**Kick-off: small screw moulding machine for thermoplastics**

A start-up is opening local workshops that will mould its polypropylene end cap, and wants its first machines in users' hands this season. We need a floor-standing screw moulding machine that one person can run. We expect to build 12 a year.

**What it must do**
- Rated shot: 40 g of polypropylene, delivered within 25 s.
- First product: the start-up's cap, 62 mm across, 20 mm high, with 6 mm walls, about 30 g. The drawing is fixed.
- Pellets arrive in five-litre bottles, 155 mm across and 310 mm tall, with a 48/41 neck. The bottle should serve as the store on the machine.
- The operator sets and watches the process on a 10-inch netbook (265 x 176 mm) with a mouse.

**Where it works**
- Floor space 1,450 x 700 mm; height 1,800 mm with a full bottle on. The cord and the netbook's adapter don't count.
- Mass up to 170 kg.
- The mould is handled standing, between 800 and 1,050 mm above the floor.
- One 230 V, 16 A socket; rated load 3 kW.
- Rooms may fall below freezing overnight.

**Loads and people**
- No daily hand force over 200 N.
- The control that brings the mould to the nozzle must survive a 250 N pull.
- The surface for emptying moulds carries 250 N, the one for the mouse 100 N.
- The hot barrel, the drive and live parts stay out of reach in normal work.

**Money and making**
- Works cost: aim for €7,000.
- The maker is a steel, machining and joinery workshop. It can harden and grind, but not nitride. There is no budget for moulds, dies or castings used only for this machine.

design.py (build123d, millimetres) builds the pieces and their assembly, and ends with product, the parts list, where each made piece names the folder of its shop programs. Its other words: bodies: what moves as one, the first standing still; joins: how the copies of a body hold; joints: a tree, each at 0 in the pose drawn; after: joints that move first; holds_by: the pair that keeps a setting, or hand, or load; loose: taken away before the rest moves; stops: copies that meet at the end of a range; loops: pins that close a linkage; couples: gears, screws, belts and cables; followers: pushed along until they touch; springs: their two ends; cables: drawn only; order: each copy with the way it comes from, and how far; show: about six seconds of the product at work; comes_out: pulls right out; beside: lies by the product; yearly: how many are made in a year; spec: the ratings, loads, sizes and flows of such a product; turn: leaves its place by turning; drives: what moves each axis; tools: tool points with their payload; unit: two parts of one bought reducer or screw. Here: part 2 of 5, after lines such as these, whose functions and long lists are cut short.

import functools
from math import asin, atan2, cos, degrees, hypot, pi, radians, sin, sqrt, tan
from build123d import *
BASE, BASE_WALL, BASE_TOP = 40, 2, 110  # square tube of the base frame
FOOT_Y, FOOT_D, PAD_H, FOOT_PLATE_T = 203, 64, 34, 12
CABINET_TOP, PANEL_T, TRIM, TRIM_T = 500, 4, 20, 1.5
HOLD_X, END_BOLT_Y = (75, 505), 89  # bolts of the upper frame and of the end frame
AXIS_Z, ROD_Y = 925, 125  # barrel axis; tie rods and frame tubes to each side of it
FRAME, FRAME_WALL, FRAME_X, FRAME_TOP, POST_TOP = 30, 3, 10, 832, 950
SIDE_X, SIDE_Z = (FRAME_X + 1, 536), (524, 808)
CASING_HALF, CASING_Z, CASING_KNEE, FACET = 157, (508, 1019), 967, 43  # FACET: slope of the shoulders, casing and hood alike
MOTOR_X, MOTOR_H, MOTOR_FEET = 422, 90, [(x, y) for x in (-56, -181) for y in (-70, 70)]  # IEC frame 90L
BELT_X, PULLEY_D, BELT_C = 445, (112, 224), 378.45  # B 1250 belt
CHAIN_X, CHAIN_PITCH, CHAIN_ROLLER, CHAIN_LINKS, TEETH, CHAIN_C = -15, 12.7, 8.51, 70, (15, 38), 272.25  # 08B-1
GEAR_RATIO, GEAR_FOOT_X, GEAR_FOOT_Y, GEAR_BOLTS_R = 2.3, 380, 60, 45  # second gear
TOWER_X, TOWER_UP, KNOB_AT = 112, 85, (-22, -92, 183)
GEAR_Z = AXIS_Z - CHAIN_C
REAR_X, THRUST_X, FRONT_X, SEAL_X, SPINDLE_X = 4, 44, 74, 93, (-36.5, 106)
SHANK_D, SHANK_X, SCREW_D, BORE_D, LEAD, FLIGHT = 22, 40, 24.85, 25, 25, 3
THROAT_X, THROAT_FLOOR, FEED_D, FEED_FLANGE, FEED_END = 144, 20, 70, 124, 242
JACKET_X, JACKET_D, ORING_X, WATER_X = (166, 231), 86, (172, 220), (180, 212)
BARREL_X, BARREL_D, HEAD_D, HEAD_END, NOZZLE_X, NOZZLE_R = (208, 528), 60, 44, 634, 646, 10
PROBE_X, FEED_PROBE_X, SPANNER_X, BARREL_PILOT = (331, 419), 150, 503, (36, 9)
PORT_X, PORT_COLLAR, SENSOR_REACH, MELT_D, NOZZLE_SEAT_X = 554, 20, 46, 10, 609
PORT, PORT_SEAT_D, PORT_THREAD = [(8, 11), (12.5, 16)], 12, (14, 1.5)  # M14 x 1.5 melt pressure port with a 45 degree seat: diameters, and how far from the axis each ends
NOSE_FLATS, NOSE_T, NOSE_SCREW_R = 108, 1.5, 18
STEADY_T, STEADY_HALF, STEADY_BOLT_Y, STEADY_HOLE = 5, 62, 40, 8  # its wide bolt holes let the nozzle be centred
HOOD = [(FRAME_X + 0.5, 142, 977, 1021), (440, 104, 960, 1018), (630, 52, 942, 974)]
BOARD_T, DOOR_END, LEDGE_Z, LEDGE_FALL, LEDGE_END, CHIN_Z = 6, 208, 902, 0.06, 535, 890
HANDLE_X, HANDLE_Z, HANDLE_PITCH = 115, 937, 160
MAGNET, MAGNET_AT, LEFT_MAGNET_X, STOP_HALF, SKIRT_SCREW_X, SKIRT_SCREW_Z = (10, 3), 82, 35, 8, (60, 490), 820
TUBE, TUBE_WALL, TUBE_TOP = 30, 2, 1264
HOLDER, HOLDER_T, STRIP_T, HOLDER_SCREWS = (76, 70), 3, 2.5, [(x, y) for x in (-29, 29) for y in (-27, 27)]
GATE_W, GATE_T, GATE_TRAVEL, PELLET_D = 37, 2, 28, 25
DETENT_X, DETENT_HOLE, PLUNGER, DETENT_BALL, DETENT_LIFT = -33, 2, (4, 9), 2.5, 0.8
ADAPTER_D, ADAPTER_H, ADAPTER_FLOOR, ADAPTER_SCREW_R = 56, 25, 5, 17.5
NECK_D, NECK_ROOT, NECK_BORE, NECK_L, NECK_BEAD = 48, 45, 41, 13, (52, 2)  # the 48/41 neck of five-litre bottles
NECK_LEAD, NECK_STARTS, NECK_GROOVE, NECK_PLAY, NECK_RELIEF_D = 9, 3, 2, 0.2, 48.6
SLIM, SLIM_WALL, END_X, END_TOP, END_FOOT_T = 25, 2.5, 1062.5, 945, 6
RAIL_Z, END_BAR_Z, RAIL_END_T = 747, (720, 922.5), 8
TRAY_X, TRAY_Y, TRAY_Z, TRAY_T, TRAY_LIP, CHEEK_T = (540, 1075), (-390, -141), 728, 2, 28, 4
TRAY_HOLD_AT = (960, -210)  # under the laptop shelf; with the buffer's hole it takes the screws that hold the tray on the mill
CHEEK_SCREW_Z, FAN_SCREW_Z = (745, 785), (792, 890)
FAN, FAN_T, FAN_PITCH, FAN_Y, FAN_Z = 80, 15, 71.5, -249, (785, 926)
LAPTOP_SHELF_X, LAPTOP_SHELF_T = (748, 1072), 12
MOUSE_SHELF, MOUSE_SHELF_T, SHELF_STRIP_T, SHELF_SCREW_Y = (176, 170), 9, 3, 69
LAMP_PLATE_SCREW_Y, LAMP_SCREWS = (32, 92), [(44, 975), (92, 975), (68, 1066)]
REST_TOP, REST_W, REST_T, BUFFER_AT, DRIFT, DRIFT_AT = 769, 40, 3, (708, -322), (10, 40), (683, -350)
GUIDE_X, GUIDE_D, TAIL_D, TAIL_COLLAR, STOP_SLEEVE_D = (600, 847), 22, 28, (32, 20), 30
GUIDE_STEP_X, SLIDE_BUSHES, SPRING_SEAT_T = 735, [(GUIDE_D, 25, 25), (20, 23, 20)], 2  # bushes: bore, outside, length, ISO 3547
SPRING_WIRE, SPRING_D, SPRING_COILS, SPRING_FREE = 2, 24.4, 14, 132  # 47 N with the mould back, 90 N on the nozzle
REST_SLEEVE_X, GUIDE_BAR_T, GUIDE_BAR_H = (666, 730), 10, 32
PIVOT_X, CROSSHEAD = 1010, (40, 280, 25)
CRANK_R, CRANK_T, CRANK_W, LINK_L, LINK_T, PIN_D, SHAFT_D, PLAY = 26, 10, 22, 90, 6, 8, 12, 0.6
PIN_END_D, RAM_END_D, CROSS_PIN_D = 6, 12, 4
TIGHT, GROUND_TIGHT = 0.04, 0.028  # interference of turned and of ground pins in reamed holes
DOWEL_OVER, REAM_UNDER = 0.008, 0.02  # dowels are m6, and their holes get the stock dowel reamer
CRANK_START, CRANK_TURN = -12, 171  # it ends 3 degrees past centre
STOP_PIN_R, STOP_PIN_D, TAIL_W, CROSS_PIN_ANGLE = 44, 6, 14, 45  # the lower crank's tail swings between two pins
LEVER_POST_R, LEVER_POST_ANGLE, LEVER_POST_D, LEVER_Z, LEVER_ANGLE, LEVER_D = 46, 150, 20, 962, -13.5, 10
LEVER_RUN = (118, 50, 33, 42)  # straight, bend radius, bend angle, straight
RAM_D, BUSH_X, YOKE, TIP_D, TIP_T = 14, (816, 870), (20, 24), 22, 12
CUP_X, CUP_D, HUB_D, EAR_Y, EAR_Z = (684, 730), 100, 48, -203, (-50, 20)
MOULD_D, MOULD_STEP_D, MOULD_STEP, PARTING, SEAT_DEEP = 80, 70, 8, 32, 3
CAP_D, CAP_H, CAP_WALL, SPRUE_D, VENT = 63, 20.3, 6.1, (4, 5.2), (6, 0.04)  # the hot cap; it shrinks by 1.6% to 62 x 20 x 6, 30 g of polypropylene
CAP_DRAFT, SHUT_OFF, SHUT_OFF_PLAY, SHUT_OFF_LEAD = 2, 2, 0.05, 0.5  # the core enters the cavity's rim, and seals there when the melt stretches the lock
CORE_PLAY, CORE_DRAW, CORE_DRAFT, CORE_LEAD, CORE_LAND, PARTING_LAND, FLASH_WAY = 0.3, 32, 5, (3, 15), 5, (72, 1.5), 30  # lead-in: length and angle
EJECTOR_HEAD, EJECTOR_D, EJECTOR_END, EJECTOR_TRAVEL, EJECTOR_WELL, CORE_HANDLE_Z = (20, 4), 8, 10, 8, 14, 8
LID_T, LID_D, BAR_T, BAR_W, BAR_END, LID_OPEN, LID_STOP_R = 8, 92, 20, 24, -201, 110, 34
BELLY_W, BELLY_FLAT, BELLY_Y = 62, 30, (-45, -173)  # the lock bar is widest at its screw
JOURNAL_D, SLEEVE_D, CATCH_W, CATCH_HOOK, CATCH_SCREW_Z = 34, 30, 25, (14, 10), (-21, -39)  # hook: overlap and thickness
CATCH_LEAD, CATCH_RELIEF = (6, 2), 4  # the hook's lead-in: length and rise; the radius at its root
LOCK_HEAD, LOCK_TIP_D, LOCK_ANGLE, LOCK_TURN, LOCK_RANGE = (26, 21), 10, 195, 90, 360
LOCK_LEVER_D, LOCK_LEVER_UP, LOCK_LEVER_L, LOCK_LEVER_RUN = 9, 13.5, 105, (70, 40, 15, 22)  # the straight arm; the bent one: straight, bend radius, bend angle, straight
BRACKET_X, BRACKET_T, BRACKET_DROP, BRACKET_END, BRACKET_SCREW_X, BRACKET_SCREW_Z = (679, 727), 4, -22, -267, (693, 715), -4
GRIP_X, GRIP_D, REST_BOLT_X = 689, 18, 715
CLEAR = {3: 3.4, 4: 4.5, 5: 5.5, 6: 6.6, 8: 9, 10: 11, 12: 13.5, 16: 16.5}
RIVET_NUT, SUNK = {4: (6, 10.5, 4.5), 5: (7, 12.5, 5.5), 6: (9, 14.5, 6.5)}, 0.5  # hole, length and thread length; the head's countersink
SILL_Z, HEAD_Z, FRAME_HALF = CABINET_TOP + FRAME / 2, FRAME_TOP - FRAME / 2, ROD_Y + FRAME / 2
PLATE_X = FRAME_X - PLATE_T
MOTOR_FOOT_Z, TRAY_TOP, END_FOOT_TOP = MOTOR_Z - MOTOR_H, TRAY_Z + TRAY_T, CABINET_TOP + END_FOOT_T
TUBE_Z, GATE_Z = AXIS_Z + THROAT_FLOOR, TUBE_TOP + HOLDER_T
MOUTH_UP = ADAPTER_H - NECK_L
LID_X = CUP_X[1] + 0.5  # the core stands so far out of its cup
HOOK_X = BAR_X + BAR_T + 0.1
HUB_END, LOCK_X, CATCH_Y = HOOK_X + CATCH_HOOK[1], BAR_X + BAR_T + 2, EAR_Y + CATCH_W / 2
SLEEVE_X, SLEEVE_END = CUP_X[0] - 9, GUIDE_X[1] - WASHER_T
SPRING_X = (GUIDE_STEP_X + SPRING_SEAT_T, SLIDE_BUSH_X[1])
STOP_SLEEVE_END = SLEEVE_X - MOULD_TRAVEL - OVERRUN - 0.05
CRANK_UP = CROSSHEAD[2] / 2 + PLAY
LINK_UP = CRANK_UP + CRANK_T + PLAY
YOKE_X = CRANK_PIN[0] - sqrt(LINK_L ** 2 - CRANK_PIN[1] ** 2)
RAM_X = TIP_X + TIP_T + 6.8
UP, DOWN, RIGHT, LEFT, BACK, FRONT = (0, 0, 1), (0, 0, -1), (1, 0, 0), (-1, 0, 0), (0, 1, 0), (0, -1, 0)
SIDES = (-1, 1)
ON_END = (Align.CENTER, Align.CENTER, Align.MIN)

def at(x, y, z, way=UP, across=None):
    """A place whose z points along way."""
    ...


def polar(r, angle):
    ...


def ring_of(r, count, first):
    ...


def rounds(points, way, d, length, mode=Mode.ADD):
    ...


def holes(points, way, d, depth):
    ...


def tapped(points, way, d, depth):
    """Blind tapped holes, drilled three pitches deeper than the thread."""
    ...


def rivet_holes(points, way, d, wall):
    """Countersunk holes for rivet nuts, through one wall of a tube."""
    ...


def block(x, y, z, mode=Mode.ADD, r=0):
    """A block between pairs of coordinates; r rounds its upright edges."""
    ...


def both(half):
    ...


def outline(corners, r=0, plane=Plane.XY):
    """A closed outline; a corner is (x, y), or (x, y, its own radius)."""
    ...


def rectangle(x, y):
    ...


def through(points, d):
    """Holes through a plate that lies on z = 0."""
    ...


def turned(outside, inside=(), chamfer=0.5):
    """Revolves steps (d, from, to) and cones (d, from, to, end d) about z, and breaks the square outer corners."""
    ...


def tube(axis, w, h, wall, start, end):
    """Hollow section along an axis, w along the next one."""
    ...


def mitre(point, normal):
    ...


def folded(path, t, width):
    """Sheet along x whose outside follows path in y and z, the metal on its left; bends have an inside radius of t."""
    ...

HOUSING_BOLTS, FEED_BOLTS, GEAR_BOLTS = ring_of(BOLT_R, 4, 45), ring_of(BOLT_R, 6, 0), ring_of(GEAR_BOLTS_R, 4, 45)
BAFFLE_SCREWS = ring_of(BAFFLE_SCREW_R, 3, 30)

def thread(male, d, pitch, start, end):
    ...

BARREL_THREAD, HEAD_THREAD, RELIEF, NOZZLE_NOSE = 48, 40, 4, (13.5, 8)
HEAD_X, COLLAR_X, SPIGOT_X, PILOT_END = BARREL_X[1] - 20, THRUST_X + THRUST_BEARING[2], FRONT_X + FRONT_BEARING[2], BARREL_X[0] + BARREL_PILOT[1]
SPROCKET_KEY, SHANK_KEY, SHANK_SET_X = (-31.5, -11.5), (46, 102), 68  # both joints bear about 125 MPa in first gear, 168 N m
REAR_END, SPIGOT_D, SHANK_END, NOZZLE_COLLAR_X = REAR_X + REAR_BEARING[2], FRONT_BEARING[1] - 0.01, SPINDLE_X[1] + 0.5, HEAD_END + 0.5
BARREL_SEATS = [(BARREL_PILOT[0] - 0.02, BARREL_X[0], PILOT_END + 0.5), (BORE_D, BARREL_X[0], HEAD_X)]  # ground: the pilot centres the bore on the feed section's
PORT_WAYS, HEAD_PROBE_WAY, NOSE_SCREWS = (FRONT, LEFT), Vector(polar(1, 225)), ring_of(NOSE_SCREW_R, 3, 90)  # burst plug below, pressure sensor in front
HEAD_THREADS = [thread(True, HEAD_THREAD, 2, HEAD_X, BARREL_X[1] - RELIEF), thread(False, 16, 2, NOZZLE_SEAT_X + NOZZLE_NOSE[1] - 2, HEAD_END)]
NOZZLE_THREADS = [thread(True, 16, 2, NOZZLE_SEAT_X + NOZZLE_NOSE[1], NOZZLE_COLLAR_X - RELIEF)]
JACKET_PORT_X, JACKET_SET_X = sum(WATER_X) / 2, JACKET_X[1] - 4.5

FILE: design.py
def make_cooling_jacket():
    with BuildPart() as jacket:
        turned([(JACKET_D, *JACKET_X)], [(FEED_D, *JACKET_X)], 1)
        for s in SIDES:
            holes([(s * JACKET_D / 2, 0, JACKET_PORT_X)], (-s, 0, 0), 10, 12)
        holes([(0, JACKET_D / 2, JACKET_SET_X)], FRONT, 4, 12)
        tapped([(*p, JACKET_X[1]) for p in BAFFLE_SCREWS], DOWN, 4, 8)
    return jacket.part


def make_barrel():  # its bore is hardened and ground, not nitrided and honed
    with BuildPart() as barrel:
        turned([BARREL_SEATS[0], (BARREL_THREAD, BARREL_SEATS[0][2], FEED_END - RELIEF), (BARREL_THREAD - 3, FEED_END - RELIEF, FEED_END + 0.5), (BARREL_D, FEED_END + 0.5, BARREL_X[1])],
               [BARREL_SEATS[1], (HEAD_THREAD + 0.4, HEAD_X, HEAD_X + RELIEF), (HEAD_THREAD, HEAD_X + RELIEF, BARREL_X[1])])
        # The holes in barrel and head are marked out with the threads pulled up, so that they look the right way
        tapped([(0, -BARREL_D / 2, x) for x in PROBE_X], BACK, 6, 9)
        tapped([(BARREL_D / 2, 0, x) for x in PROBE_X], LEFT, 4, 7)  # a thermal cut-out in each zone
        holes([(-BARREL_D / 2, 0, SPANNER_X)], RIGHT, 8, 8)  # for a pin spanner
    return barrel.part


PORT_SEAT_END = PORT[0][1] + (PORT_SEAT_D - PORT[0][0]) / 2


def make_nozzle_head():
    collar, r, thread_x = (PORT_X - PORT_COLLAR / 2, PORT_X + PORT_COLLAR / 2), BARREL_D / 2, HEAD_THREADS[1]["from"][2]
    port = [(0, 0), (PORT[0][0] / 2, 0), (PORT[0][0] / 2, PORT[0][1]), (PORT_SEAT_D / 2, PORT_SEAT_END), (PORT[1][0] / 2, PORT_SEAT_END), (PORT[1][0] / 2, PORT[1][1]),
            (PORT_THREAD[0] / 2, PORT[1][1]), (PORT_THREAD[0] / 2, r), (0, r)]
    with BuildPart() as head:
        turned([(HEAD_THREAD, HEAD_X, BARREL_X[1] - RELIEF), (HEAD_THREAD - 3, BARREL_X[1] - RELIEF, BARREL_X[1] + 0.5), (HEAD_D, BARREL_X[1] + 0.5, collar[0]), (BARREL_D, *collar),
                (HEAD_D, collar[1], HEAD_END)],
               [(BORE_D, HEAD_X, HEAD_X + 16, MELT_D), (MELT_D, HEAD_X + 16, NOZZLE_SEAT_X), (14, NOZZLE_SEAT_X, thread_x), (16, thread_x, HEAD_END)], 0.3)
        for way in PORT_WAYS:
            revolve(outline(port, plane=Plane((0, 0, PORT_X), x_dir=UP, z_dir=Vector(UP).cross(Vector(way)))), Axis((0, 0, PORT_X), way), mode=Mode.SUBTRACT)
        tapped([HEAD_PROBE_WAY * r + Vector(0, 0, PORT_X)], -HEAD_PROBE_WAY, 6, 8)
        tapped([(r, 0, PORT_X)], LEFT, 4, 7)  # thermal cut-out
        tapped([(*p, HEAD_END) for p in NOSE_SCREWS], DOWN, 4, 8)
        holes([(HEAD_D / 2, 0, HEAD_END - 10)], LEFT, 6.5, 6)  # for a pin spanner
    return head.part


NOZZLE_BORE, NOZZLE_BORE_END = (6, 3), HEAD_END + 3


def make_nozzle():  # seals with its rear face on the head's seat, ahead of the thread; tip radius 10, as the mould's seat expects
    collar, dome, thread_x, (wide, narrow) = NOZZLE_COLLAR_X, 5, NOZZLE_THREADS[0]["from"][2], (d / 2 for d in NOZZLE_BORE)
    rim, lip = sqrt(NOZZLE_R ** 2 - (NOZZLE_R - dome) ** 2), NOZZLE_X - NOZZLE_R + sqrt(NOZZLE_R ** 2 - narrow ** 2)
    with BuildPart() as nozzle:
        turned([(NOZZLE_NOSE[0], NOZZLE_SEAT_X, thread_x), (16, thread_x, collar - RELIEF), (13, collar - RELIEF, collar), (26, collar, NOZZLE_X - dome)], chamfer=0.3)
        with BuildSketch(Plane.XZ):
            with BuildLine():
                Polyline((narrow, lip), (0, lip), (0, NOZZLE_X - dome), (rim, NOZZLE_X - dome))
                RadiusArc((rim, NOZZLE_X - dome), (narrow, lip), -NOZZLE_R)
            make_face()
        revolve(axis=Axis.Z)
        revolve(outline([(0, NOZZLE_SEAT_X), (MELT_D / 2, NOZZLE_SEAT_X), (wide, NOZZLE_SEAT_X + (MELT_D / 2 - wide) / tan(radians(30))), (wide, NOZZLE_BORE_END),
                         (narrow, NOZZLE_BORE_END + (wide - narrow) * tan(radians(20))), (narrow, NOZZLE_X), (0, NOZZLE_X)], plane=Plane.XZ), Axis.Z, mode=Mode.SUBTRACT)
        for s in SIDES:  # spanner flats
            block((s * 11, s * 14), both(14), (collar, NOZZLE_X), Mode.SUBTRACT)
    return nozzle.part


def make_barrel_steady():  # holds the nozzle on the axis, and lets it slide as the barrel grows with heat
    half = [(STEADY_HALF, HEAD_Z - AXIS_Z - 13), (STEADY_HALF, -30), (28, 32)]
    with BuildPart() as steady:
        extrude(outline(half + [(-y, z) for y, z in half[::-1]], 6), STEADY_T)
        through([(0, 0)], HEAD_D + 0.4)
        through([(s * STEADY_BOLT_Y, HEAD_Z - AXIS_Z) for s in SIDES], STEADY_HOLE)
        extrude(outline(rectangle(both(STEADY_HALF - 14), (-85, -35)), 6), STEADY_T, mode=Mode.SUBTRACT)  # passes the leads, and little heat
    return steady.part


def make_nose_shield():
    with BuildPart() as shield:
        extrude(outline(ring_of(NOSE_FLATS / 2 / cos(pi / 8), 8, 22.5), 22), NOSE_T)
        through([(0, 0)], 27)
        through(NOSE_SCREWS, CLEAR[4])
    return shield.part


# ---- Hood: mitred MDF boards, glued --------------------------------------------------------------------------------
def hood_corners(k):
    """Round one section of the hood, from the front band's foot over the crown to the rear band's."""
    x, half, band, crown = HOOD[k]
    front = [(x, -half, band - 100), (x, -half, band), (x, -half + (crown - band) / tan(radians(FACET)), crown)]
    return [Vector(p) for p in front + [(x, -y, z) for x, y, z in front[::-1]]]


def hood_plane(bay, k):
    """The outside of board k in a bay; z points into the hood."""
    a, b = hood_corners(bay), hood_corners(bay + 1)
    run = b[k] - a[k] if k else b[1] - a[1]
    return Plane(a[k], x_dir=run, z_dir=(a[k + 1] - a[k]).cross(run))


LEDGE = Plane((FRAME_X, 0, LEDGE_Z), x_dir=(1, 0, -LEDGE_FALL), z_dir=(LEDGE_FALL, 0, 1))


def ledge_z(x):
    return LEDGE_Z - (x - FRAME_X) * LEDGE_FALL


def make_hood_board(bay, k, span=None):
    """bay 0 is the body and 1 the nose; k counts band, shoulder, crown, shoulder, band from the front."""
    own, a, b = hood_plane(bay, k), hood_corners(bay), hood_corners(bay + 1)
    across, span = a[k + 1] - a[k], span or (HOOD[bay][0], HOOD[bay + 1][0])
    edge = lambda x: a[k] + (b[k] - a[k]) * ((x - a[k].X) / (b[k].X - a[k].X))
    square = lambda way: (n := across.cross(own.z_dir)) * (way if n.X > 0 else -way)
    cuts = [(edge(span[0]), Vector(LEFT) if span[0] == HOOD[0][0] else square(-1))] * (bay == 0) + [(edge(span[1]), square(1))] * (span[1] != HOOD[1][0])
    for other in (hood_plane(i, j) for i in (0, 1) for j in range(max(k - 1, 0), min(k + 2, 5)) if (i, j) != (bay, k)):
        n = own.z_dir - other.z_dir
        cuts.append((n * ((own.z_dir.dot(own.origin) - other.z_dir.dot(other.origin)) / n.dot(n)), n))
    if k in (0, 4):
        cuts.append((LEDGE.origin, -LEDGE.z_dir))
        if bay:
            chin = Vector(HOOD[2][0], (k / 2 - 1) * HOOD[2][1], CHIN_Z)
            n = (own.x_dir + Vector(0, 0, 0.38)).cross(own.z_dir)
            cuts.append((chin, n if n.Z < 0 else -n))
    with BuildPart() as board:
        block((-60, 520), both(260), (0, BOARD_T))
        for point, n in cuts:
            mitre(own.to_local_coords(point), own.to_local_coords(own.origin + n))
        if (bay, k) == (0, 2):
            with BuildSketch() as throat:
                with Locations(Location(tuple(own.to_local_coords(Vector(THROAT_X, 0, HOOD[0][3])))[:2], degrees(atan2(own.y_dir.X, own.x_dir.X)))):
                    RectangleRounded(TUBE + 1.2, TUBE + 1.2, 3.2)
            extrude(throat.sketch, 2 * BOARD_T, both=True, mode=Mode.SUBTRACT)
        if span[1] == DOOR_END and k == 0:
            holes([own.to_local_coords((HANDLE * Pos(s * HANDLE_PITCH / 2, 0, 0)).position) for s in SIDES], UP, CLEAR[4], BOARD_T)
            holes([own.to_local_coords(stop.position) for stop in DOOR_STOPS], DOWN, MAGNET[0] + 0.1, MAGNET[1])
    return board.part


def hood_half(x):
    a, b = HOOD[:2] if x < HOOD[1][0] else HOOD[1:]
    return a[1] + (b[1] - a[1]) * (x - a[0]) / (b[0] - a[0])


HANDLE = at(HANDLE_X, -hood_half(HANDLE_X), HANDLE_Z, tuple(-hood_plane(0, 0).z_dir), tuple(hood_plane(0, 0).x_dir))
DOOR_IN = tuple(hood_plane(0, 0).z_dir)
LEDGE_WAY = Vector(DOOR_IN).cross(LEDGE.z_dir).normalized()
LEFT_MAGNET = Vector(LEFT_MAGNET_X, -hood_half(LEFT_MAGNET_X), ledge_z(LEFT_MAGNET_X)) + Vector(DOOR_IN) * BOARD_T + LEDGE_WAY.cross(Vector(DOOR_IN)) * (STOP_HALF + 0.08)
DOOR_STOPS = [HANDLE * at(MAGNET_AT, -16, -BOARD_T, DOWN), at(*LEFT_MAGNET, DOOR_IN, tuple(LEDGE_WAY))]  # on the fixed band, and on the ledge
DOOR_SPAN, FIXED_SPAN = (HOOD[0][0], DOOR_END), (DOOR_END + 0.8, HOOD[1][0])


def make_door_stop():
    with BuildPart() as stop:
        extrude(outline(rectangle((-9, 40), both(STOP_HALF)), 2), BOARD_T)
        through([(0, 0)], MAGNET[0] + 0.1)
    return stop.part


def make_hood_ledge(side):
    stations = (FRAME_X + 1.5, HOOD[1][0], LEDGE_END)
    run = lambda x: (x - FRAME_X) * hypot(1, LEDGE_FALL)
    with BuildPart() as ledge:
        extrude(outline([(run(x), side * (FRAME_HALF + BOARD_T)) for x in stations[::-2]] + [(run(x), side * (hood_half(x) - 2 * BOARD_T - 1)) for x in stations]), BOARD_T)
    return ledge.part


def make_hood_skirt():
    under, foot = lambda x: ledge_z(x) - BOARD_T * hypot(1, LEDGE_FALL) - FRAME_TOP, SIDE_Z[1] + 0.5 - FRAME_TOP
    with BuildPart() as skirt:
        extrude(outline([(HOOD[0][0], foot), (LEDGE_END, foot), (LEDGE_END, under(LEDGE_END)), (HOOD[0][0], under(HOOD[0][0]))]), BOARD_T)
        through([(x, SKIRT_SCREW_Z - FRAME_TOP) for x in SKIRT_SCREW_X], CLEAR[4])
    return skirt.part


# ---- Hopper --------------------------------------------------------------------------------------------------------
def make_feed_tube():
    with BuildPart() as feed:
        tube("Z", TUBE, TUBE, TUBE_WALL, 0, TUBE_TOP - TUBE_Z)
    return feed.part


def make_holder_plate(top):
    with BuildPart() as plate:
        extrude(outline(rectangle(both(HOLDER[0] / 2), both(HOLDER[1] / 2)), 4), HOLDER_T)
        through([(0, 0)], PELLET_D)
        through(HOLDER_SCREWS, CLEAR[4])
        if top:
            through(ring_of(ADAPTER_SCREW_R, 3, 90), 3)
            through([(DETENT_X, 0)], PLUNGER[0])
    return plate.part


def make_gate_strip():
    with BuildPart() as strip:
        extrude(outline(rectangle(both(HOLDER[0] / 2), (GATE_W / 2 + 0.3, HOLDER[1] / 2)), 1), STRIP_T)
        through([p for p in HOLDER_SCREWS if p[1] > 0], CLEAR[4])
    return strip.part


def make_gate():
    shut, end, w, ear = -HOLDER[0] / 2 - GATE_TRAVEL, HOLDER[0] / 2, GATE_W / 2, GATE_W / 2 + 5
    half = [(shut - 8, ear, 2), (shut, ear), (shut, w), (end, w), (end, ear), (end + 6, ear, 2)]
    with BuildPart() as gate:
        extrude(outline(half + [(p[0], -p[1], *p[2:]) for p in half[::-1]]), GATE_T)
        through([(0, 0)], PELLET_D)
        through([(DETENT_X, 0), (DETENT_X - GATE_TRAVEL, 0)], DETENT_HOLE)  # the ball drops in, open and shut
    return gate.part


def neck_turn(d, z):
    """One turn of one start of the bottle's thread, between two diameters and two heights."""
    with BuildPart(mode=Mode.PRIVATE) as turn:
        with BuildLine():
            Helix(NECK_LEAD, NECK_LEAD, NECK_D / 2)
        with BuildSketch(Plane.XZ):
            Polygon(*rectangle((d[0] / 2, d[1] / 2), z), align=None)
        sweep(is_frenet=True)
    return turn.part


NECK_CHAMFER = (NECK_RELIEF_D - NECK_ROOT - NECK_PLAY) / 2  # both ends of the thread are chamfered to below its root, so that no start runs out in a fin


def make_neck_adapter():  # takes the three-start 48/41 neck of a five-litre bottle, whose bead seats on the rim
    groove = neck_turn((NECK_ROOT - 1, NECK_D + NECK_PLAY), (0, NECK_GROOVE))
    bore, full = NECK_ROOT + NECK_PLAY, (MOUTH_UP + NECK_CHAMFER, ADAPTER_H - NECK_CHAMFER)
    with BuildPart() as adapter:
        turned([(ADAPTER_D, 0, ADAPTER_H)], [(PELLET_D, 0, ADAPTER_FLOOR), (NECK_RELIEF_D, ADAPTER_FLOOR, MOUTH_UP), (NECK_RELIEF_D, MOUTH_UP, full[0], bore), (bore, *full),
                                             (bore, full[1], ADAPTER_H, NECK_RELIEF_D)])
        for z in range(ADAPTER_FLOOR, ADAPTER_H, NECK_LEAD // NECK_STARTS):
            add(groove.moved(Pos(0, 0, z)), mode=Mode.SUBTRACT, clean=False)
        through(ring_of(ADAPTER_SCREW_R, 3, 90), CLEAR[3])
    return adapter.part


# ---- End frame, tray and shelves -----------------------------------------------------------------------------------
def make_end_foot():
    with BuildPart() as foot:
        extrude(outline(rectangle(both(SLIM / 2 + 3), both(ROD_Y + SLIM / 2 + 3)), 3), END_FOOT_T)
        through([(0, s * END_BOLT_Y) for s in SIDES], CLEAR[8])
    return foot.part


def make_end_post(front):
    with BuildPart() as post:
        tube("Z", SLIM, SLIM, SLIM_WALL, 0, END_TOP - END_FOOT_TOP)
        holes([(SLIM / 2, 0, AXIS_Z - END_FOOT_TOP)], LEFT, CLEAR[16], SLIM)
        holes([(SLIM / 2, 0, RAIL_Z - END_FOOT_TOP)], LEFT, CLEAR[8], SLIM)
        if front:
            rivet_holes([(SLIM / 2, 0, z - END_FOOT_TOP) for z in FAN_SCREW_Z], LEFT, 5, SLIM_WALL)
    return post.part


def make_end_bar(top):
    with BuildPart() as bar:
        tube("Y", SLIM, SLIM, SLIM_WALL, *both(ROD_Y - SLIM / 2))
        if top:
            rivet_holes([(SLIM / 2, y, 0) for y in LAMP_PLATE_SCREW_Y], LEFT, 5, SLIM_WALL)
        else:
            rivet_holes([(0, s * SHELF_SCREW_Y, SLIM / 2) for s in SIDES], DOWN, 5, SLIM_WALL)
    return bar.part


REST_SCREWS = [(GRIP_X + s * 11, TRAY_Z + 15) for s in SIDES]
TRAY_PATH = [(TRAY_Y[0], TRAY_LIP), (TRAY_Y[0], 0), (TRAY_Y[1], 0), (TRAY_Y[1], TRAY_LIP)]
REST_PATH = [(32, REST_TOP - TRAY_Z), (-REST_T, REST_TOP - TRAY_Z), (-REST_T, -4)]


def make_tray():
    with BuildPart() as tray:
        folded(TRAY_PATH, TRAY_T, TRAY_X)
        holes([(x, TRAY_Y[0], z - TRAY_Z) for x, z in REST_SCREWS], BACK, CLEAR[4], TRAY_T)
        through([BUFFER_AT, TRAY_HOLD_AT], CLEAR[6])
    return tray.part


def make_tray_cheek():
    y, inner, outer = TRAY_Y[0] - 2, -ROD_Y + 12, -FRAME_HALF - PANEL_T - 2
    with BuildPart() as cheek:
        extrude(outline([(y, -2), (inner, -2), (inner, 70), (outer, 70), (outer, 146), (-184, 146, 30), (-184, 98, 6), (y, TRAY_LIP + 1)], 3), CHEEK_T)
        through([(-ROD_Y, z - TRAY_Z) for z in CHEEK_SCREW_Z], CLEAR[6])
    return cheek.part


FAN_SCREWS = [(FAN_Y + a * FAN_PITCH / 2, z + b * FAN_PITCH / 2) for z in FAN_Z for a in SIDES for b in SIDES]


def make_fan_plate():  # also the tray's right cheek
    y, edge, inner, top = TRAY_Y[0] - 2, FAN_Y - FAN / 2 - 4, -ROD_Y + SLIM / 2, FAN_Z[1] + FAN / 2 + 3 - TRAY_Z
    notch = (-ROD_Y - 18, AXIS_Z - 20 - TRAY_Z)
    with BuildPart() as plate:
        extrude(outline([(y, -2), (inner, -2), (inner, notch[1]), notch, (notch[0], notch[1] + 36), (FAN_Y + FAN / 2 + 6, top), (edge, top), (edge, TRAY_LIP + 12), (y, TRAY_LIP + 1)], 3), CHEEK_T)
        through([(FAN_Y, z - TRAY_Z) for z in FAN_Z], FAN - 6)
        through([(y, z - TRAY_Z) for y, z in FAN_SCREWS], 4)
        through([(-ROD_Y, z - TRAY_Z) for z in FAN_SCREW_Z], CLEAR[5])
        through([(-ROD_Y, RAIL_Z - TRAY_Z)], CLEAR[8])
    return plate.part


def make_handle_rest():
    with BuildPart() as rest:
        folded(REST_PATH, REST_T, both(REST_W / 2))
        holes([(x - GRIP_X, 0, z - TRAY_Z) for x, z in REST_SCREWS], FRONT, CLEAR[4], REST_T)
    return rest.part


def make_knock_out_pin():  # stood on the buffer, it drives the core's ejector
    with BuildPart() as pin:
        hexagon(DRIFT[0], 0, DRIFT[1])
    return pin.part


def make_laptop_shelf():
    with BuildPart() as shelf:
        extrude(outline(rectangle(LAPTOP_SHELF_X, (TRAY_Y[0] + 2 * TRAY_T + 0.5, TRAY_Y[1] - 2 * TRAY_T - 0.5)), 3), LAPTOP_SHELF_T)
    return shelf.part


def make_mouse_shelf():
    with BuildPart() as shelf:
        extrude(outline(rectangle((-SLIM / 2, MOUSE_SHELF[0] - SLIM / 2), both(MOUSE_SHELF[1] / 2)), 5), MOUSE_SHELF_T)
        through([(0, s * SHELF_SCREW_Y) for s in SIDES], CLEAR[5])
    return shelf.part


def make_shelf_strip():
    with BuildPart() as strip:
        extrude(outline(rectangle(both(SLIM / 2), both(MOUSE_SHELF[1] / 2)), 5), SHELF_STRIP_T)
        through([(0, s * SHELF_SCREW_Y) for s in SIDES], CLEAR[5])
    return strip.part


def make_lamp_plate():
    with BuildPart() as plate:
        extrude(outline([(20, -11), (105, -11), (105, 120, 20), (82, 155, 8), (54, 155, 8), (20, 112, 20)], 3), CHEEK_T)
        through([(y, 0) for y in LAMP_PLATE_SCREW_Y], CLEAR[5])
        through([(y, z - END_BAR_Z[1]) for y, z in LAMP_SCREWS], 4)
    return plate.part


# ---- Tie rod fittings and toggle -----------------------------------------------------------------------------------
GUIDE_SEATS = [(SLIDE_BUSHES[0][0] - 0.03, STOP_SLEEVE_END, GUIDE_STEP_X), (SLIDE_BUSHES[1][0] - 0.03, GUIDE_STEP_X, SLEEVE_END)]  # ground to f7


def make_guide_tube():
    with BuildPart() as guide:
        turned(GUIDE_SEATS, [(CLEAR[16], STOP_SLEEVE_END, SLEEVE_END)], 0.2)
    return guide.part


def make_spring_seat():
    with BuildPart() as seat:
        turned([(SPRING_D, 0, SPRING_SEAT_T)], [(SLIDE_BUSHES[1][0] + 0.1, 0, SPRING_SEAT_T)], 0)
    return seat.part


def make_return_spring():  # inside the hub sleeve; takes the mould off the nozzle when the ram goes back
    return make_ring(SPRING_D - 2 * SPRING_WIRE, SPRING_D, SPRING_X[1] - SPRING_X[0])


def make_stop_sleeve():  # ends the slide of the mould while it is swung out
    with BuildPart() as sleeve:
        turned([(STOP_SLEEVE_D, GUIDE_X[0], STOP_SLEEVE_END)], [(CLEAR[16], GUIDE_X[0], STOP_SLEEVE_END)])
    return sleeve.part


def make_rest_sleeve():
    with BuildPart() as sleeve:
        turned([(GUIDE_D, *REST_SLEEVE_X)], [(CLEAR[16], *REST_SLEEVE_X)])
    return sleeve.part


def make_guide_bar():
    with BuildPart() as bar:
        extrude(outline(rectangle(both(ROD_Y + 15), both(GUIDE_BAR_H / 2)), 6), GUIDE_BAR_T)
        through([(s * ROD_Y, 0) for s in SIDES], CLEAR[16])
        through([(0, 0)], 20.2)
    return bar.part


BUSH_THREADS = [thread(True, 20, 1.5, GUIDE_X[1] + 3.5, BUSH_X[1])]


def make_ram_bush():
    with BuildPart() as bush:
        turned([(24, BUSH_X[0], GUIDE_X[1]), (17.6, GUIDE_X[1], GUIDE_X[1] + 3.5), (20, GUIDE_X[1] + 3.5, BUSH_X[1])], [(RAM_D, *BUSH_X)])
    return bush.part


def make_ram():
    with BuildPart() as ram:
        turned([(RAM_D - 0.05, RAM_X - YOKE_X, -YOKE[0] / 2), (RAM_END_D + TIGHT, -YOKE[0] / 2, YOKE[0] / 2)])
        tapped([(0, 0, RAM_X - YOKE_X)], UP, 8, 16)
        holes([(0, RAM_D / 2, 0)], FRONT, CLEAR[PIN_D], RAM_D)
    return ram.part


def make_yoke():
    with BuildPart() as yoke:
        extrude(outline(rectangle(both(YOKE[1] / 2), both(LINK_UP - PLAY)), 2), YOKE[0])
        through([(0, 0)], RAM_END_D)
        holes([(0, LINK_UP, YOKE[0] / 2)], FRONT, PIN_D, 2 * LINK_UP)
    return yoke.part


YOKE_PIN_SEATS = [(PIN_END_D + GROUND_TIGHT, -LINK_UP - LINK_T, -LINK_UP), (PIN_D - 0.04, -LINK_UP, LINK_UP), (PIN_END_D + GROUND_TIGHT, LINK_UP, LINK_UP + LINK_T)]


def make_yoke_pin():  # runs in the yoke, clears the ram, and is pressed into both links
    with BuildPart() as pin:
        turned(YOKE_PIN_SEATS, chamfer=0.3)
    return pin.part


def make_link():
    with BuildPart() as link:
        with BuildSketch():
            SlotCenterPoint((LINK_L / 2, 0), (0, 0), 20)
        extrude(amount=LINK_T)
        through([(0, 0)], PIN_END_D)
        through([(LINK_L, 0)], PIN_D)
    return link.part


def make_crank_pin():
    with BuildPart() as pin:
        turned([(PIN_D + TIGHT, 0, CRANK_T), (PIN_D - 0.04, CRANK_T, CRANK_T + PLAY + LINK_T)], chamfer=0.3)
    return pin.part


TAIL_ANGLE, STOP_LEAD = CRANK_TURN / 2 - 180, degrees(asin((TAIL_W + STOP_PIN_D) / 2 / STOP_PIN_R))
STOP_PINS = [polar(STOP_PIN_R, TAIL_ANGLE + STOP_LEAD), polar(STOP_PIN_R, TAIL_ANGLE - CRANK_TURN - STOP_LEAD)]
CROSS_WAY = (*polar(1, CROSS_PIN_ANGLE), 0)


def make_crank(upper):
    with BuildPart() as crank:
        with BuildSketch():
            SlotCenterPoint((CRANK_R / 2, 0), (0, 0), CRANK_W)
            if upper:
                SlotCenterPoint(polar(LEVER_POST_R / 2, LEVER_POST_ANGLE - CRANK_START), (0, 0), CRANK_W)
            else:
                SlotCenterPoint(polar(STOP_PIN_R / 2, TAIL_ANGLE - CRANK_START), (0, 0), TAIL_W)
        extrude(amount=CRANK_T)
        through([(0, 0)], SHAFT_D)
        through([(CRANK_R, 0)], PIN_D)
        holes([(*polar(-CRANK_W, CROSS_PIN_ANGLE), CRANK_T / 2)], CROSS_WAY, CROSS_PIN_D - REAM_UNDER, 2 * CRANK_W)
    return crank.part


def make_crank_shaft():
    with BuildPart() as shaft:
        turned([(SHAFT_D - 0.04, *both(CRANK_UP + CRANK_T))])
        holes([(*polar(-SHAFT_D, CROSS_PIN_ANGLE), s * (CRANK_UP + CRANK_T / 2)) for s in SIDES], CROSS_WAY, CROSS_PIN_D - REAM_UNDER, 2 * SHAFT_D)
    return shaft.part


def make_crosshead():
    with BuildPart() as head:
        Box(*CROSSHEAD)
        holes([(-CROSSHEAD[0] / 2, s * ROD_Y, 0) for s in SIDES], RIGHT, CLEAR[16], CROSSHEAD[0])
        holes([(0, 0, -CROSSHEAD[2] / 2)], UP, SHAFT_D, CROSSHEAD[2])
        holes([(*p, -CROSSHEAD[2] / 2) for p in STOP_PINS], UP, STOP_PIN_D - REAM_UNDER, CROSSHEAD[2])
    return head.part


LEVER_POST_Z, LEVER_POST_AT = AXIS_Z + CRANK_UP + CRANK_T, polar(LEVER_POST_R, LEVER_POST_ANGLE)
KNOB_THREAD, LEVER_BACK, LEVER_HOLE, LEVER_PIN_HOLE = 14, LEVER_POST_D / 2 + 1, LEVER_D + 0.2, CROSS_PIN_D + 0.1


def make_lever_post():
    top = LEVER_Z + 10 - LEVER_POST_Z
    with BuildPart() as post:
        turned([(LEVER_POST_D, 0, top)])
        holes([(-LEVER_POST_D / 2, 0, LEVER_Z - LEVER_POST_Z)], RIGHT, LEVER_HOLE, LEVER_POST_D)
        through([(0, 0)], CROSS_PIN_D - REAM_UNDER)
    return post.part

def lever_path(straight, r, angle, tail):
    with BuildLine(Plane.XZ) as path:
        Line((0, 0), (straight, 0))
        bend = JernArc((straight, 0), (1, 0), r, angle)
        PolarLine(bend @ 1, tail, angle)
    return path.wire()


def make_lever():
    with BuildPart() as lever:
        with BuildSketch(Plane.YZ):
            Circle(LEVER_D / 2)
        sweep(path=lever_path(*LEVER_RUN))
        holes([(LEVER_BACK, 0, -LEVER_D)], UP, LEVER_PIN_HOLE, 2 * LEVER_D)
    return lever.part


def make_lever_knob():
    with BuildPart() as knob:
        turned([(14, 0, 6, 18), (18, 6, 24), (18, 24, 28, 12)], chamfer=0)
        tapped([(0, 0, 0)], UP, LEVER_D, KNOB_THREAD + 2)
    return knob.part


# ---- Mould arm; x runs across the machine from the front rod, y up, z along the rod ---------------------------------
CUP, CUP_L = (-ROD_Y, 0), CUP_X[1] - CUP_X[0]
LID_STOP = polar(LID_STOP_R, 180 - LID_OPEN - degrees(asin((BAR_W + PIN_D) / 2 / LID_STOP_R)))
BRACKET_SCREW_Y, CAVITY_SCREW_X = EAR_Y + 15, CUP_X[0] + 20


def make_mould_arm():
    with BuildPart() as arm:
        with BuildSketch() as web:
            Circle(HUB_D / 2)
            SlotCenterPoint((LID_STOP[0] / 2, LID_STOP[1] / 2), (0, 0), 20)
            with Locations((-ROD_Y / 2, 0)):
                Rectangle(ROD_Y, 30)
            with Locations(CUP):
                Circle(CUP_D / 2)
            add(outline([(EAR_Y, EAR_Z[0], 5), (-ROD_Y, EAR_Z[0]), (-ROD_Y, EAR_Z[1]), (EAR_Y, EAR_Z[1], 5)]))
            inner = [v for v in web.vertices() if v.X > EAR_Y + 10 and (Vector(v.X, v.Y) - Vector(LID_STOP)).length > 10.5
                     and (abs(hypot(v.X, v.Y) - HUB_D / 2) < 0.01 or abs(hypot(v.X + ROD_Y, v.Y) - CUP_D / 2) < 0.01) and 0.01 < abs(v.Y) < CUP_D / 2 - 1]
            fillet(inner, 9)
        extrude(amount=CUP_L)
        through([(0, 0)], SLEEVE_D)
        through([CUP], MOULD_STEP_D)
        holes([(*CUP, MOULD_STEP)], UP, MOULD_D, CUP_L)
        holes([(*LID_STOP, CUP_L)], DOWN, PIN_D - REAM_UNDER, 20)
        block((-ROD_Y - FLASH_WAY / 2, -ROD_Y + FLASH_WAY / 2), (-CUP_D, 0), (PARTING - 2, CUP_L), Mode.SUBTRACT)  # lets air and flash out, and passes the core's handle
        through([(CATCH_Y, z) for z in CATCH_SCREW_Z], CLEAR[10])
        tapped([(BRACKET_SCREW_Y, EAR_Z[1], x - CUP_X[0]) for x in BRACKET_SCREW_X], FRONT, 6, 14)
        tapped([(EAR_Y, BRACKET_SCREW_Z, x - CUP_X[0]) for x in BRACKET_SCREW_X], RIGHT, 6, 10)
        holes([(-ROD_Y, CUP_D / 2, CAVITY_SCREW_X - CUP_X[0])], FRONT, 6, 14)
    return arm.part


SLEEVE_THREADS = [thread(True, SLEEVE_D, 1.5, SLEEVE_X, CUP_X[0] + 1)]


def make_hub_sleeve():  # a dry bush at each end, so far apart that the handle can't cock it
    collar = SLEEVE_END - TAIL_COLLAR[1]
    with BuildPart() as sleeve:
        turned([(SLEEVE_D, SLEEVE_X, CUP_X[0] + 1), (SLEEVE_D - 2.4, CUP_X[0] + 1, CUP_X[0] + 4.5), (SLEEVE_D - 0.03, CUP_X[0] + 4.5, CUP_X[1]),
                (JOURNAL_D - 0.06, CUP_X[1], HOOK_X), (42, HOOK_X, HUB_END), (TAIL_D, HUB_END, collar), (TAIL_COLLAR[0], collar, SLEEVE_END)],
               [(SLIDE_BUSHES[0][1], SLEEVE_X, SPRING_X[1]), (SLIDE_BUSHES[1][1], SPRING_X[1], SLEEVE_END)])
    return sleeve.part


CAVITY_L, CORE_SHOULDER = PARTING + SHUT_OFF, SHUT_OFF + PARTING_LAND[1]


def cavity_d(z):
    """The cavity's diameter, z beyond the cap's rim."""
    return CAP_D + 2 * z * tan(radians(CAP_DRAFT))


def make_mould_cavity():
    seat, floor, lead, mouth = NOZZLE_R + 0.5, PARTING - CAP_H, CAVITY_L - SHUT_OFF_LEAD, cavity_d(SHUT_OFF - SHUT_OFF_LEAD)
    with BuildPart() as cavity:
        turned([(MOULD_STEP_D - 0.2, 0, MOULD_STEP), (MOULD_D - 0.05, MOULD_STEP, CAVITY_L)],
               [(0, 0, floor), (cavity_d(-CAP_H), floor, lead, mouth), (mouth, lead, CAVITY_L, mouth + 2 * SHUT_OFF_LEAD)], 0.3)
        through([(0, 0)], SPRUE_D[0])
        with Locations((0, 0, SEAT_DEEP)):  # the sprue widens toward the cap, and comes out with it
            Cone(SPRUE_D[0] / 2, SPRUE_D[1] / 2, floor - SEAT_DEEP, align=ON_END, mode=Mode.SUBTRACT)
        block(both(MOULD_D / 2), both(VENT[0] / 2), (CAVITY_L - VENT[1], CAVITY_L), Mode.SUBTRACT)  # air leaves here, into the groove round the core
        with Locations((0, 0, SEAT_DEEP - seat)):
            Sphere(seat, mode=Mode.SUBTRACT)
    return cavity.part


CORE_D, CORE_Z = MOULD_D - CORE_PLAY, (CAP_WALL - CAP_H, LID_X - CUP_X[0] - PARTING)  # 0.3 of play lasts until the core is 160 K warmer than the cup
EJECTOR_SEAT, EJECTOR_STOP = CORE_Z[0] + EJECTOR_HEAD[1], EJECTOR_END - EJECTOR_TRAVEL


def make_mould_core():  # its shut-off is turned to suit the cavity
    d, lead_end = CAP_D - 2 * CAP_WALL, CORE_SHOULDER + CORE_LEAD[0]
    with BuildPart() as core:
        turned([(d + 2 * CORE_Z[0] * tan(radians(CORE_DRAFT)), CORE_Z[0], 0, d),
                (CAP_D - SHUT_OFF_PLAY, 0, SHUT_OFF, cavity_d(SHUT_OFF) - SHUT_OFF_PLAY), (PARTING_LAND[0], SHUT_OFF, CORE_SHOULDER),
                (CORE_D - 2 * CORE_LEAD[0] * tan(radians(CORE_LEAD[1])), CORE_SHOULDER, lead_end, CORE_D), (CORE_D, lead_end, lead_end + CORE_LAND),
                (CORE_D, lead_end + CORE_LAND, CORE_Z[1], CORE_D - 1.5)],
               [(EJECTOR_HEAD[0], CORE_Z[0], EJECTOR_SEAT), (EJECTOR_D, EJECTOR_SEAT, EJECTOR_STOP), (EJECTOR_WELL, EJECTOR_STOP, CORE_Z[1])], 0)
        tapped([(0, -CORE_D / 2, CORE_HANDLE_Z)], BACK, 8, 13)
    return core.part


def make_ejector_pin():  # its head lies flush in the core's face, and pushes the cap off
    with BuildPart() as pin:
        turned([(EJECTOR_HEAD[0] - 0.05, CORE_Z[0], EJECTOR_SEAT), (EJECTOR_D - 0.05, EJECTOR_SEAT, EJECTOR_END)], chamfer=0)
        tapped([(0, 0, EJECTOR_END)], DOWN, 5, 10)
    return pin.part


def swing_plate(t, boss):
    """Hub and tongue, with a boss round the cup's axis."""
    with BuildSketch() as web:
        Circle(HUB_D / 2 - 1)
        add(outline(rectangle((BAR_END, 0), both(BAR_W / 2)), 3))
        add(boss)
    extrude(web.sketch, t)
    through([(0, 0)], JOURNAL_D)


def make_mould_lid():
    with BuildSketch() as disc:
        with Locations(CUP):
            Circle(LID_D / 2)
    with BuildPart() as lid:
        swing_plate(LID_T, disc.sketch)
        tapped([(-ROD_Y, LID_D / 2, LID_T / 2)], FRONT, 5, 10)
    return lid.part


def make_lock_bar():
    half = [(BELLY_Y[0], BAR_W / 2), *[(-ROD_Y - s * BELLY_FLAT / 2, BELLY_W / 2, 20) for s in SIDES], (BELLY_Y[1], BAR_W / 2)]
    with BuildPart() as bar:
        swing_plate(BAR_T, outline(half + [(p[0], -p[1], *p[2:]) for p in half[::-1]]))
        through([CUP], 16)
    return bar.part


CATCH_REACH = HOOK_X - CUP_X[1]
CATCH_RELIEF_AT = (-BAR_W / 2, CATCH_REACH - CATCH_RELIEF)


def catch_outline():
    top, back = CATCH_HOOK[0] - BAR_W / 2, HUB_END - CUP_X[1]
    return outline([(EAR_Z[0], 0), (-BAR_W / 2, 0), (-BAR_W / 2, CATCH_REACH), (top - CATCH_LEAD[0], CATCH_REACH), (top, CATCH_REACH + CATCH_LEAD[1]), (top, back, 2), (EAR_Z[0], back, 2)])


def make_catch():  # x points up and y along the rod; lid and bar lie on its step, and the bar pulls against its hook
    with BuildPart() as catch:
        extrude(catch_outline(), CATCH_W)
        through([CATCH_RELIEF_AT], 2 * CATCH_RELIEF)
        tapped([(z, 0, CATCH_W / 2) for z in CATCH_SCREW_Z], BACK, 10, 17)
    return catch.part


LOCK_TIP = LID_X + LID_T - LOCK_X
LOCK_CONE_END, LOCK_LEVER_HOLE = LOCK_TIP + (16 - LOCK_TIP_D) / 2, LOCK_LEVER_D + 0.2
LOCK_THREADS = [thread(True, 16, 2, LOCK_CONE_END, -RELIEF)]


def make_lock_screw():  # greased; its small tip keeps the friction down
    with BuildPart() as screw:
        turned([(LOCK_TIP_D, LOCK_TIP, LOCK_CONE_END, 16), (16, LOCK_CONE_END, -RELIEF), (13, -RELIEF, 0), (LOCK_HEAD[0], 0, LOCK_HEAD[1])], chamfer=1)
        holes([(LOCK_HEAD[0] / 2, 0, LOCK_LEVER_UP)], LEFT, LOCK_LEVER_HOLE, LOCK_HEAD[0])
        holes([(0, LOCK_HEAD[0] / 2, LOCK_LEVER_UP)], FRONT, 5, LOCK_HEAD[0] / 2)  # set screw
    return screw.part


LOCK_LEVER_PATH = (LOCK_LEVER_L + LOCK_LEVER_RUN[0], *LOCK_LEVER_RUN[1:])


def make_lock_lever():  # both arms pass the hub sleeve, so the screw comes tight at any angle; the other hand holds the grip
    with BuildPart() as lever:
        with BuildSketch(Plane.YZ):
            Circle(LOCK_LEVER_D / 2)
        sweep(path=lever_path(*LOCK_LEVER_PATH))
    return lever.part


BRACKET_PATH = [(BRACKET_SCREW_Y + 9, EAR_Z[1] + BRACKET_T), (EAR_Y - BRACKET_T, EAR_Z[1] + BRACKET_T), (EAR_Y - BRACKET_T, BRACKET_DROP), (BRACKET_END, BRACKET_DROP)]


def make_handle_bracket():  # x runs along the rod, y across and z up
    t = BRACKET_T
    with BuildPart() as bracket:
        folded(BRACKET_PATH, t, BRACKET_X)
        holes([(x, BRACKET_SCREW_Y, EAR_Z[1]) for x in BRACKET_SCREW_X], UP, CLEAR[6], t)
        holes([(x, EAR_Y, BRACKET_SCREW_Z) for x in BRACKET_SCREW_X], FRONT, CLEAR[6], t)
        holes([(GRIP_X, -2 * ROD_Y, BRACKET_DROP)], DOWN, CLEAR[6], t)
        holes([(REST_BOLT_X, -2 * ROD_Y, BRACKET_DROP)], DOWN, CLEAR[8], t)
    return bracket.part


GRIP_Z = AXIS_Z + BRACKET_DROP - BRACKET_T


def make_grip():
    with BuildPart() as grip:
        turned([(GRIP_D, 0, GRIP_Z - REST_TOP - 3)], chamfer=1)
        tapped([(0, 0, 0)], UP, 6, 16)
    return grip.part


# ---- Bought parts --------------------------------------------------------------------------------------------------
ACROSS_FLATS = {3: 5.5, 4: 7, 5: 8, 6: 10, 8: 13, 10: 16, 12: 18, 16: 24, 20: 30}


def hexagon(flats, start, end, mode=Mode.ADD):
    with BuildSketch(Plane.XY.offset(start)) as six:
        RegularPolygon(flats / 2, 6, major_radius=False)
    extrude(six.sketch, end - start, mode=mode)


@functools.cache
def make_cap_screw(d, length):
    with BuildPart() as screw:
        turned([(d, -length, 0), ({4: 7, 5: 8.5, 6: 10, 8: 13, 10: 16}[d], 0, d)], chamfer=0.3)
        hexagon({4: 3, 5: 4, 6: 5, 8: 6, 10: 8}[d], 0.45 * d, d, Mode.SUBTRACT)
    return screw.part


@functools.cache
def make_button_screw(d, length):
    head, high = {3: (5.7, 1.65), 4: (7.6, 2.2), 5: (9.5, 2.75), 6: (10.5, 3.3)}[d]
    with BuildPart() as screw:
        turned([(d, -length, 0), (head, 0, 0.15 * high), (head, 0.15 * high, 0.55 * high, 0.85 * head), (0.85 * head, 0.55 * high, high, 0.5 * head)], chamfer=0)
        hexagon({3: 2, 4: 2.5, 5: 3, 6: 4}[d], 0.3 * high, high, Mode.SUBTRACT)
    return screw.part


@functools.cache
def make_bolt(d, length):
    with BuildPart() as bolt:
        turned([(d, -length, 0)], chamfer=0)
        hexagon(ACROSS_FLATS[d], 0, {6: 4, 8: 5.3, 10: 6.4}[d])
    return bolt.part


@functools.cache
def make_nut(d, t):
    flats = ACROSS_FLATS[d]
    with BuildPart() as nut:
        turned([(flats, 0, 0.09 * flats, 1.16 * flats), (1.16 * flats, 0.09 * flats, t - 0.09 * flats), (1.16 * flats, t - 0.09 * flats, t, flats)], [(d, 0, t)], 0)
        hexagon(flats, 0, t, Mode.INTERSECT)
    return nut.part


@functools.cache
def make_ring(bore, d, t):
    with BuildPart() as ring:
        turned([(d, 0, t)], [(bore, 0, t)], 0)
    return ring.part


@functools.cache
def make_pin(d, start, end):
    """Set screws, threaded rods and magnets."""
    with BuildPart() as pin:
        turned([(d, start, end)], chamfer=0.4)
    return pin.part


@functools.cache
def make_dowel(d, length):
    with BuildPart() as pin:
        turned([(d + DOWEL_OVER, 0, length)], chamfer=0.4)
    return pin.part


@functools.cache
def make_rivet_nut(d):
    """As set, flush in its countersink; the collar that folds out behind the wall is left off"""
    hole, length, threaded = RIVET_NUT[d]
    with BuildPart() as nut:
        turned([(hole, -length, -SUNK), (hole, -SUNK, 0, hole + 2 * SUNK)], [(d, -length, threaded - length), (d + 0.7, threaded - length, 0)], 0)
    return nut.part


def make_key(width, high, length):
    with BuildPart() as key:
        with BuildSketch():
            SlotOverall(length, width)
        extrude(amount=high)
    return key.part


def make_square_key(width, high, length):
    with BuildPart() as key:
        block(both(length / 2), both(width / 2), (0, high))
    return key.part


def make_dry_bush(bore, d, length):
    """As pressed in, with its joint closed."""
    with BuildPart() as bush:
        turned([(d, 0, length)], [(bore, 0, length)], 0.3)
    return bush.part


@functools.cache
def make_grommet(hole, bore, panel):
    with BuildPart() as grommet:
        turned([(hole + 3, -2, 0), (hole, 0, panel), (hole + 3, panel, panel + 2)], [(bore, -2, panel + 2)])
    return grommet.part


@functools.cache
def make_tube_plug(size, wall):
    with BuildPart() as plug:
        block(both(size / 2), both(size / 2), (0, 2), r=1.5 * wall)
        block(both(size / 2 - wall), both(size / 2 - wall), (-9, 0), r=0.5 * wall)
    return plug.part


FOOT_TOP = BASE_TOP - BASE - FOOT_PLATE_T


def make_foot_cup():
    with BuildPart() as cup:
        turned([(FOOT_D - 2, PAD_H, PAD_H + 14), (FOOT_D - 2, PAD_H + 14, PAD_H + 21, FOOT_D - 12), (FOOT_D - 12, PAD_H + 21, FOOT_TOP, 30), (12, FOOT_TOP, FOOT_TOP + 24)])
    return cup.part


def make_foot_pad():
    with BuildPart() as pad:
        turned([(FOOT_D, 0, PAD_H)], chamfer=2)
    return pad.part


def make_gland():
    with BuildPart() as gland:
        turned([(16, -8, 0), (19, 0, 20), (19, 20, 25, 15)], [(9.2, -8, 25)], 0)
        hexagon(19, 0, 3.5)
        through([(0, 0)], 9.2)
    return gland.part


def make_gland_nut():
    with BuildPart() as nut:
        hexagon(22, 0, 4)
        through([(0, 0)], 16)
    return nut.part


def make_motor_housing():
    """z runs along the shaft from its shoulder, x up."""
    with BuildPart() as motor:
        turned([(150, -283, -270, 174), (174, -270, -215), (150, -215, -18), (140, -18, -2, 70)], [(0, -283, -240), (24.4, -240, -2)])
        with Locations((0, 0, -117)):
            with PolarLocations(80, 20, 9):
                Box(14, 3, 190)
        block((60, 134), both(49), (-150, -52), r=6)
        for s in SIDES:
            block((-MOTOR_H, 11 - MOTOR_H), (s * 50, s * 85), (-195, -42))
            block((-MOTOR_H, -50), (s * 48, s * 58), (-195, -42))
        for x, y in MOTOR_FEET:
            holes([(-MOTOR_H, y, x)], RIGHT, 10, 11)
            holes([(11 - MOTOR_H, y, x)], RIGHT, 21, 190)
    return motor.part


def keyed_shaft(d, start, end, key):
    turned([(d, start, end)])
    block((0, d / 2 + 3), both(4), key)


def make_motor_shaft():
    with BuildPart() as shaft:
        keyed_shaft(24, -239.8, 50, (5, 45))
    return shaft.part


GEARBOX_END, GEARBOX_JOINT, GEAR_SHAFT_D = 415, 300, 25


def make_gearbox_case():
    """z is the station along the machine, x points up and y to the front."""
    drop = GEAR_Z - CABINET_TOP - FRAME
    with BuildPart() as case:
        turned([(59.6, PLATE_X + 2, FRAME_X), (110, FRAME_X, FRAME_X + 16), (70, FRAME_X + 16, 170, 120), (120, 170, GEARBOX_END - 10), (70, GEARBOX_END - 10, GEARBOX_END)])
        block((-100, 72), both(72), (170, 395), r=34)
        for z in (165, 385):  # flanges of the tail and of the front cover
            block((-108, 80), both(82), (z, z + 14), r=30)
        for z in (220, 270, 320):
            block((-104, 76), both(76), (z, z + 5), r=36)
        block((-drop, -80), both(GEAR_FOOT_Y + 13), (GEAR_FOOT_X - 15, GEAR_FOOT_X + 15))
        rounds([(0, 0, TOWER_X)], RIGHT, 76, TOWER_UP - 18)
        rounds([(0, 0, TOWER_X)], RIGHT, 50, TOWER_UP + 6)
        block((-92, 64), both(64), (185, 380), Mode.SUBTRACT, 28)
        holes([(0, 0, 0)], UP, GEAR_SHAFT_D + 0.1, GEARBOX_END)
        with Locations((TOWER_UP, 0, TOWER_X)):
            Sphere(14.1, mode=Mode.SUBTRACT)
        holes([(*p, FRAME_X) for p in GEAR_BOLTS], UP, 8, 16)
        holes([(-drop, s * GEAR_FOOT_Y, GEAR_FOOT_X) for s in SIDES], RIGHT, 8, 18)
    return case.part


def make_gearbox_output():
    with BuildPart() as shaft:
        keyed_shaft(GEAR_SHAFT_D, SPINDLE_X[0], GEARBOX_JOINT - 0.3, SPROCKET_KEY)
    return shaft.part


def make_gearbox_input():
    with BuildPart() as shaft:
        keyed_shaft(GEAR_SHAFT_D, GEARBOX_JOINT, BELT_X + 26, (BELT_X - 12, BELT_X + 24))
    return shaft.part


def make_gear_lever():
    knee, knob = Vector(0, 0, 75), Vector(KNOB_AT)
    with BuildPart() as lever:
        Sphere(14)
        turned([(12, 0, 14), (54, 14, 26, 62), (62, 26, 34, 44), (44, 34, 42, 54), (54, 42, 52, 34), (34, 52, 58, 40), (40, 58, 68, 18), (18, 68, 80)], chamfer=0)
        rounds([knee], knob - knee, 12, (knob - knee).length)
        rounds([knee + (knob - knee) * 0.35], knob - knee, 24, 0.6 * (knob - knee).length)
        with Locations(knob):
            Sphere(24)
    return lever.part


def wheel_bore(bore, hub, set_z, two_keys=False):
    holes([(0, 0, -40)], UP, bore, 80)
    block(both(bore / 2 + 3.3) if two_keys else (0, bore / 2 + 3.3), both(4), (-40, 40), Mode.SUBTRACT)
    holes([(0, 0, set_z)], BACK, 6, hub / 2 + 1)


PULLEY_HUB, PULLEY_SET, SPROCKET_HUB, SPROCKET_SET = 48, 19, (45, 60), 14


def make_pulley(d, bore):
    rim, flank = d / 2 + 4.2, 8.5 - 14 * tan(radians(20))
    half = [(rim, 12.5), (rim, 8.5), (rim - 14, flank)]
    with BuildPart() as pulley:
        revolve(outline([(0, -12.5), (PULLEY_HUB / 2, -12.5), (PULLEY_HUB / 2 + 2, -4), (rim - 22, -4), (rim - 20, -12.5)] + [(r, -z) for r, z in half] + half[::-1]
                        + [(rim - 20, 12.5), (rim - 22, 4), (PULLEY_HUB / 2 + 2, 4), (PULLEY_HUB / 2, 12.5), (PULLEY_HUB / 2, 25), (0, 25)], plane=Plane.XZ), Axis.Z)
        wheel_bore(bore, PULLEY_HUB, PULLEY_SET)
    return pulley.part


def make_belt():
    r1, r2 = PULLEY_D[0] / 2, PULLEY_D[1] / 2
    a = asin((r1 - r2) / BELT_C)
    one, two, low = (r1 * sin(a), r1 * cos(a)), (BELT_C + r2 * sin(a), r2 * cos(a)), 8.5 - 11 * tan(radians(20))
    with BuildPart() as belt:
        with BuildLine() as pitch_line:
            Line(one, two)
            ThreePointArc(two, (BELT_C + r2, 0), (two[0], -two[1]))
            Line((two[0], -two[1]), (one[0], -one[1]))
            ThreePointArc((one[0], -one[1]), (-r1, 0), one)
        sweep(outline([(4.2, -8.5), (4.2, 8.5), (-6.8, low), (-6.8, -low)], plane=Plane((*one, 0), x_dir=(sin(a), cos(a), 0), z_dir=(cos(a), -sin(a), 0))), pitch_line.wire())
    return belt.part


WHEEL_R = [CHAIN_PITCH / 2 / sin(pi / n) for n in TEETH]
